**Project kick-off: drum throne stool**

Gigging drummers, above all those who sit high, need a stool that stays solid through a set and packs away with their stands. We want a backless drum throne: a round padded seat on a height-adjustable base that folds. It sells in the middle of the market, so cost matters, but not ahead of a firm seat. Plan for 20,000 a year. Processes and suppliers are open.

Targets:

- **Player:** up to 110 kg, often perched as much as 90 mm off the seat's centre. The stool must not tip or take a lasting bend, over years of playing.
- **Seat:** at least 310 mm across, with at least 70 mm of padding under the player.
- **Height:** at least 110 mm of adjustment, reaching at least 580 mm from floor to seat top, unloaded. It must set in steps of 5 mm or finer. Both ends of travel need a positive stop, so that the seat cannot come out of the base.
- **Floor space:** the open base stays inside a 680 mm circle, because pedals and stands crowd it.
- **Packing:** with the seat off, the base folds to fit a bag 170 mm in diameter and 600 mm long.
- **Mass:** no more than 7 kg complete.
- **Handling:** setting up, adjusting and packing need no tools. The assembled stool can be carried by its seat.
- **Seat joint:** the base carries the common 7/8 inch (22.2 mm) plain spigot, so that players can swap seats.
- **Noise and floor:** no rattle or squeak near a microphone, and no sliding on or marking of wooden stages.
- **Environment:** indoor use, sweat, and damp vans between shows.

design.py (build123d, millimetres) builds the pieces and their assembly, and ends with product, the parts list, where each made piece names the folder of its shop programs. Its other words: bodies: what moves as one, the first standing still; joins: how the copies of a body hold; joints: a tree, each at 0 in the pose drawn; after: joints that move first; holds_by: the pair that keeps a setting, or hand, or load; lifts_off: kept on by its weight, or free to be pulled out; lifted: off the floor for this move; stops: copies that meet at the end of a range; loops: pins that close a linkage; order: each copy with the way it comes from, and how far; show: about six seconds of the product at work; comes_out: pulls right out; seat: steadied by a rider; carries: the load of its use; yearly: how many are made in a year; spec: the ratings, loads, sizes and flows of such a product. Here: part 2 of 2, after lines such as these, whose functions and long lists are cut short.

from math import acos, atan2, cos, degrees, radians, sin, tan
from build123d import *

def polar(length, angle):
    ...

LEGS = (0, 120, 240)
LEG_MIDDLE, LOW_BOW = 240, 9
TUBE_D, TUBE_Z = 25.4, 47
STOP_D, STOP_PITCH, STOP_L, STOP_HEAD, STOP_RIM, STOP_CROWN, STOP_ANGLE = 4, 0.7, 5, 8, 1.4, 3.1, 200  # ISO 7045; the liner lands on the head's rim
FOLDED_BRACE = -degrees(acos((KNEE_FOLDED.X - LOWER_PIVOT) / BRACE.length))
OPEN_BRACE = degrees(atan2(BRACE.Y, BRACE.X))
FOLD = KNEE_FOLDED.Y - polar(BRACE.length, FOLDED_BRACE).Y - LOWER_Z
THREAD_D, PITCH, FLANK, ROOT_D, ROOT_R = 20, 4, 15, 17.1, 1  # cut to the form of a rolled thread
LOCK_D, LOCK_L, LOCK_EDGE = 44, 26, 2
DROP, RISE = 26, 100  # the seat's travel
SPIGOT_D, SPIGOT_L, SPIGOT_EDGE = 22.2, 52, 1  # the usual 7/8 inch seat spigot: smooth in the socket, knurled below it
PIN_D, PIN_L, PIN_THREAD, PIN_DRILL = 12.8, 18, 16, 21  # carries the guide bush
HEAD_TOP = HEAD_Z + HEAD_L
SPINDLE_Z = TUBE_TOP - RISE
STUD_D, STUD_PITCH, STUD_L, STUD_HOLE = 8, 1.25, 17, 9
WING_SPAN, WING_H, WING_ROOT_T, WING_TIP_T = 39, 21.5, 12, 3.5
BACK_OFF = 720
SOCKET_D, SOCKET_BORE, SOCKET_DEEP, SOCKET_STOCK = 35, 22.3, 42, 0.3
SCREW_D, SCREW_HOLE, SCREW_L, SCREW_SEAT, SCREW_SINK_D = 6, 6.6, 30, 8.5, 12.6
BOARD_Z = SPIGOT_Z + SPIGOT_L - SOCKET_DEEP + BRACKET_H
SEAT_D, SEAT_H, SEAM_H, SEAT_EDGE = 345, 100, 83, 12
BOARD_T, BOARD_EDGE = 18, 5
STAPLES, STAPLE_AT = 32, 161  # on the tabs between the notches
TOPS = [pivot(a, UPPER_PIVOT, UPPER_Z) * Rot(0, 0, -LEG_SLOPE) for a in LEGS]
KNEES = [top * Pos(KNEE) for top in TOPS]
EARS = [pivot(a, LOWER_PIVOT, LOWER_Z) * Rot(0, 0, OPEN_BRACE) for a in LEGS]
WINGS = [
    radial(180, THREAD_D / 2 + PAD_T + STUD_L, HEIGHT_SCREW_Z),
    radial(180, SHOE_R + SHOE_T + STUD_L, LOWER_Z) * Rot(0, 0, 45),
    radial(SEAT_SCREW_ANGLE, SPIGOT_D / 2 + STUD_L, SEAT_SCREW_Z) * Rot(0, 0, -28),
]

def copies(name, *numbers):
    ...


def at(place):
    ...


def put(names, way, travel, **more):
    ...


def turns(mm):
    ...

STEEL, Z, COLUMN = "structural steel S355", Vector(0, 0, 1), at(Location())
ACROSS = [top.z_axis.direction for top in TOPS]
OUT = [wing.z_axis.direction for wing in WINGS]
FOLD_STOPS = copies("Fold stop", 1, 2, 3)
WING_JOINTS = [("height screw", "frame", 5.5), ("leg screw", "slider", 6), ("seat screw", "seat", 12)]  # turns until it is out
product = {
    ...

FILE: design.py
    "joints": [
        {"name": "height", "type": "screw", "on": "frame", "moves": "spindle", **COLUMN, "pitch": PITCH, "range": [-turns(DROP), turns(RISE)],
         "after": {"height screw": BACK_OFF, "lock": turns(DROP)}, "holds_by": ["Pad-1", "Spindle-1"]},
        {"name": "lock", "type": "screw", "on": "spindle", "moves": "lock collar", **COLUMN, "pitch": PITCH, "range": [-turns(RISE), turns(DROP)],
         "after": {"height screw": BACK_OFF, "height": turns(RISE)}, "holds_by": ["Lock collar-1", "Head-1"]},
        {"name": "seat off", "type": "turn-slide", "on": "spindle", "moves": "seat", **COLUMN, "range": {"slide": [0, SOCKET_DEEP]}, "comes_out": True,
         "after": {"seat screw": BACK_OFF}, "holds_by": ["Stud-3", "Spindle-1"], "lifts_off": True},  # it swivels and lifts off only with its screw loose
        {"name": "fold", "type": "slide", "on": "frame", "moves": "slider", **COLUMN, "range": [0, FOLD], "lifted": True,
         "after": {"leg screw": BACK_OFF}, "holds_by": ["Liner-1", "Tube-1"]},  # the leg screw presses them together through the friction plate
        *[{"name": f"leg {n}", "type": "hinge", "on": "frame", "moves": f"leg {n}", **at(top)} for n, top in enumerate(TOPS, 1)],
        *[{"name": f"brace {n}", "type": "hinge", "on": "slider", "moves": f"brace {n}", **at(ear), "range": [FOLDED_BRACE - OPEN_BRACE, 0]} for n, ear in enumerate(EARS, 1)],
        *[{"name": name, "type": "screw", "on": on, "moves": name, **at(place), "pitch": STUD_PITCH, "range": [0, 360 * out], "comes_out": True}
          for (name, on, out), place in zip(WING_JOINTS, WINGS)],
    ],
    "loops": [{"between": [f"brace {n}", f"leg {n}"], **at(knee)} for n, knee in enumerate(KNEES, 1)],
    "stops": [
        {"joint": "height", "at": turns(RISE), "between": ["Stop ring-1", "Head-1"]},
        {"joint": "height", "at": -turns(DROP), "between": ["Lock collar-1", "Head-1"]},
        {"joint": "lock", "at": -turns(RISE), "between": ["Lock collar-1", "Head-1"]},
        {"joint": "lock", "at": turns(DROP), "between": ["Lock collar-1", "Spindle-1"]},
        {"joint": "seat off.slide", "at": 0, "between": ["Bracket-1", "Spindle-1"]},
        {"joint": "fold", "at": 0, "between": ["Liner-1", "Stop screw-1"]},
        *[{"joint": joint, "at": end, "between": [f"Brace-{n}", f"Fold stop-{n}"]}
          for n in (1, 2, 3) for joint, end in (("fold", FOLD), (f"brace {n}", FOLDED_BRACE - OPEN_BRACE))],
    ],
    "order": [
        {"put": ["Tube-1"]},
        {"group": "upper collar", "steps": [{"put": ["Upper sleeve-1"]}, *[put(f"Upper segment-{n}", polar(1, a + 60), 40) for n, a in enumerate(LEGS, 1)]]},
        put("@upper collar", Z, 70),
        put("Head-1", Z, 30),
        *[{"group": f"wing screw {n}", "steps": [{"put": [f"Stud-{n}"]}, put(f"Wing-{n}", way, WING_H)]} for n, way in enumerate(OUT, 1)],
        {"group": "nut segment", "steps": [{"put": ["Clamp segment-1"]}, put("Weld nut-1", -OUT[1], 30)]},
        {"group": "lower collar", "steps": [
            {"put": ["Lower sleeve-1"]},
            *[put(copy, polar(1, a), 10) for copy, a in zip(FOLD_STOPS, LEGS)],
            put("@nut segment", OUT[1], 30),
            put("Lower segment-1", polar(1, 60), 30),
            put("Lower segment-2", polar(1, -60), 30),
            {"put": ["Friction plate-1"], "path": [OUT[1] * -10, Z * 30]},  # from inside the bore; the liner shuts it in
            put("Liner-1", Z, 30),
            *[step for n, a in enumerate(LEGS, 1) for step in (put(f"Brace-{n}", polar(1, a), 30), put(f"Brace rivet-{n}", -ACROSS[n - 1], 15))],
        ]},
        put("@lower collar", -Z, 50),
        *[step for n, way in enumerate(ACROSS, 1) for step in (
            put(copies("Pivot washer", 2 * n - 1, 2 * n + 5), way, 8),
            put(copies("Pivot washer", 2 * n, 2 * n + 6), -way, 8),
            put(f"Left strip-{n}", way, 8),
            put(f"Right strip-{n}", -way, 8),
            put(f"Leg rivet-{n}", -way, 15),
            put(f"Leg rivet-{n + 3}", way, 15),
            put(f"Foot-{n}", (TOPS[n - 1] * Rot(0, 0, -LOW_BOW)).x_axis.direction, 50),
        )],
        {"group": "spindle", "steps": [{"put": ["Spindle-1"]}, put("Lock collar-1", -Z, HEAD_TOP + LOCK_L - SPINDLE_Z + PIN_L + 2, lead=PITCH, at=[0, 0, 0])]},
        put("@spindle", Z, HEAD_TOP - SPINDLE_Z + PIN_L + 2, lead=PITCH, at=[0, 0, 0]),
        # base upside down: ring and bush slide down a guide rod onto the pin's cone; screw and washer follow on a long magnetic key
        *[put(copy, -Z, SPINDLE_Z - TUBE_Z + 5) for copy in ("Stop ring-1", "Guide bush-1")],
        {"group": "end screw", "steps": [{"put": ["End screw-1"]}, put("End washer-1", Z, 20)]},
        put("@end screw", -Z, SPINDLE_Z - TUBE_Z + 5),
        put("Stop screw-1", polar(1, STOP_ANGLE), 10),
        put("Pad-1", OUT[0], 12),
        put("@wing screw 1", OUT[0], 12),
        put("@wing screw 2", OUT[1], 15),
        {"group": "cover", "steps": [{"put": ["Cover top-1"]}, put("Cover band-1", -Z, 10)]},
        {"group": "seat", "steps": [
            {"put": ["Board-1"]},
            put(copies("Tee nut", 1, 2, 3, 4), Z, 15),
            put("Foam-1", Z, 10),
            put("@cover", Z, 130),
            put(copies("Staple", *range(1, STAPLES + 1)), -Z, 10),
            put("Bracket-1", -Z, 10),
            *[put(copies(name, 1, 2, 3, 4), -Z, SCREW_L + 5) for name in ("Bracket washer", "Spring washer", "Bracket screw")],
        ]},
        put("@seat", Z, SPIGOT_L),
        put("@wing screw 3", OUT[2], 20),
    ],
    "show": [
        {"move": {"height screw": BACK_OFF}, "seconds": 0.4},
        {"move": {"height": turns(RISE * 0.4)}, "seconds": 2},
        {"move": {"lock": -turns(RISE * 0.4)}, "seconds": 1},
        {"move": {"height screw": 0, "leg screw": BACK_OFF}, "seconds": 0.5},
        {"move": {"fold": FOLD}, "seconds": 1.3},
        {"move": {"fold": 0}, "seconds": 1.2},
    ],
    "carries": [{"on": ["Cover top-1"], "newtons": 1100}],
    "spec": {"size": [None, None, BOARD_Z + SEAT_H], "grams": 6400, "loads": [
        {"on": "Board-1", "newtons": 1100, "way": [0, 0, -1], "at": [-90, 0, BOARD_Z + BOARD_T]},  # a player who sits left of the seat's centre
        *[{"joint": name, "newton_metres": 3} for name, *_ in WING_JOINTS],
    ]},
}
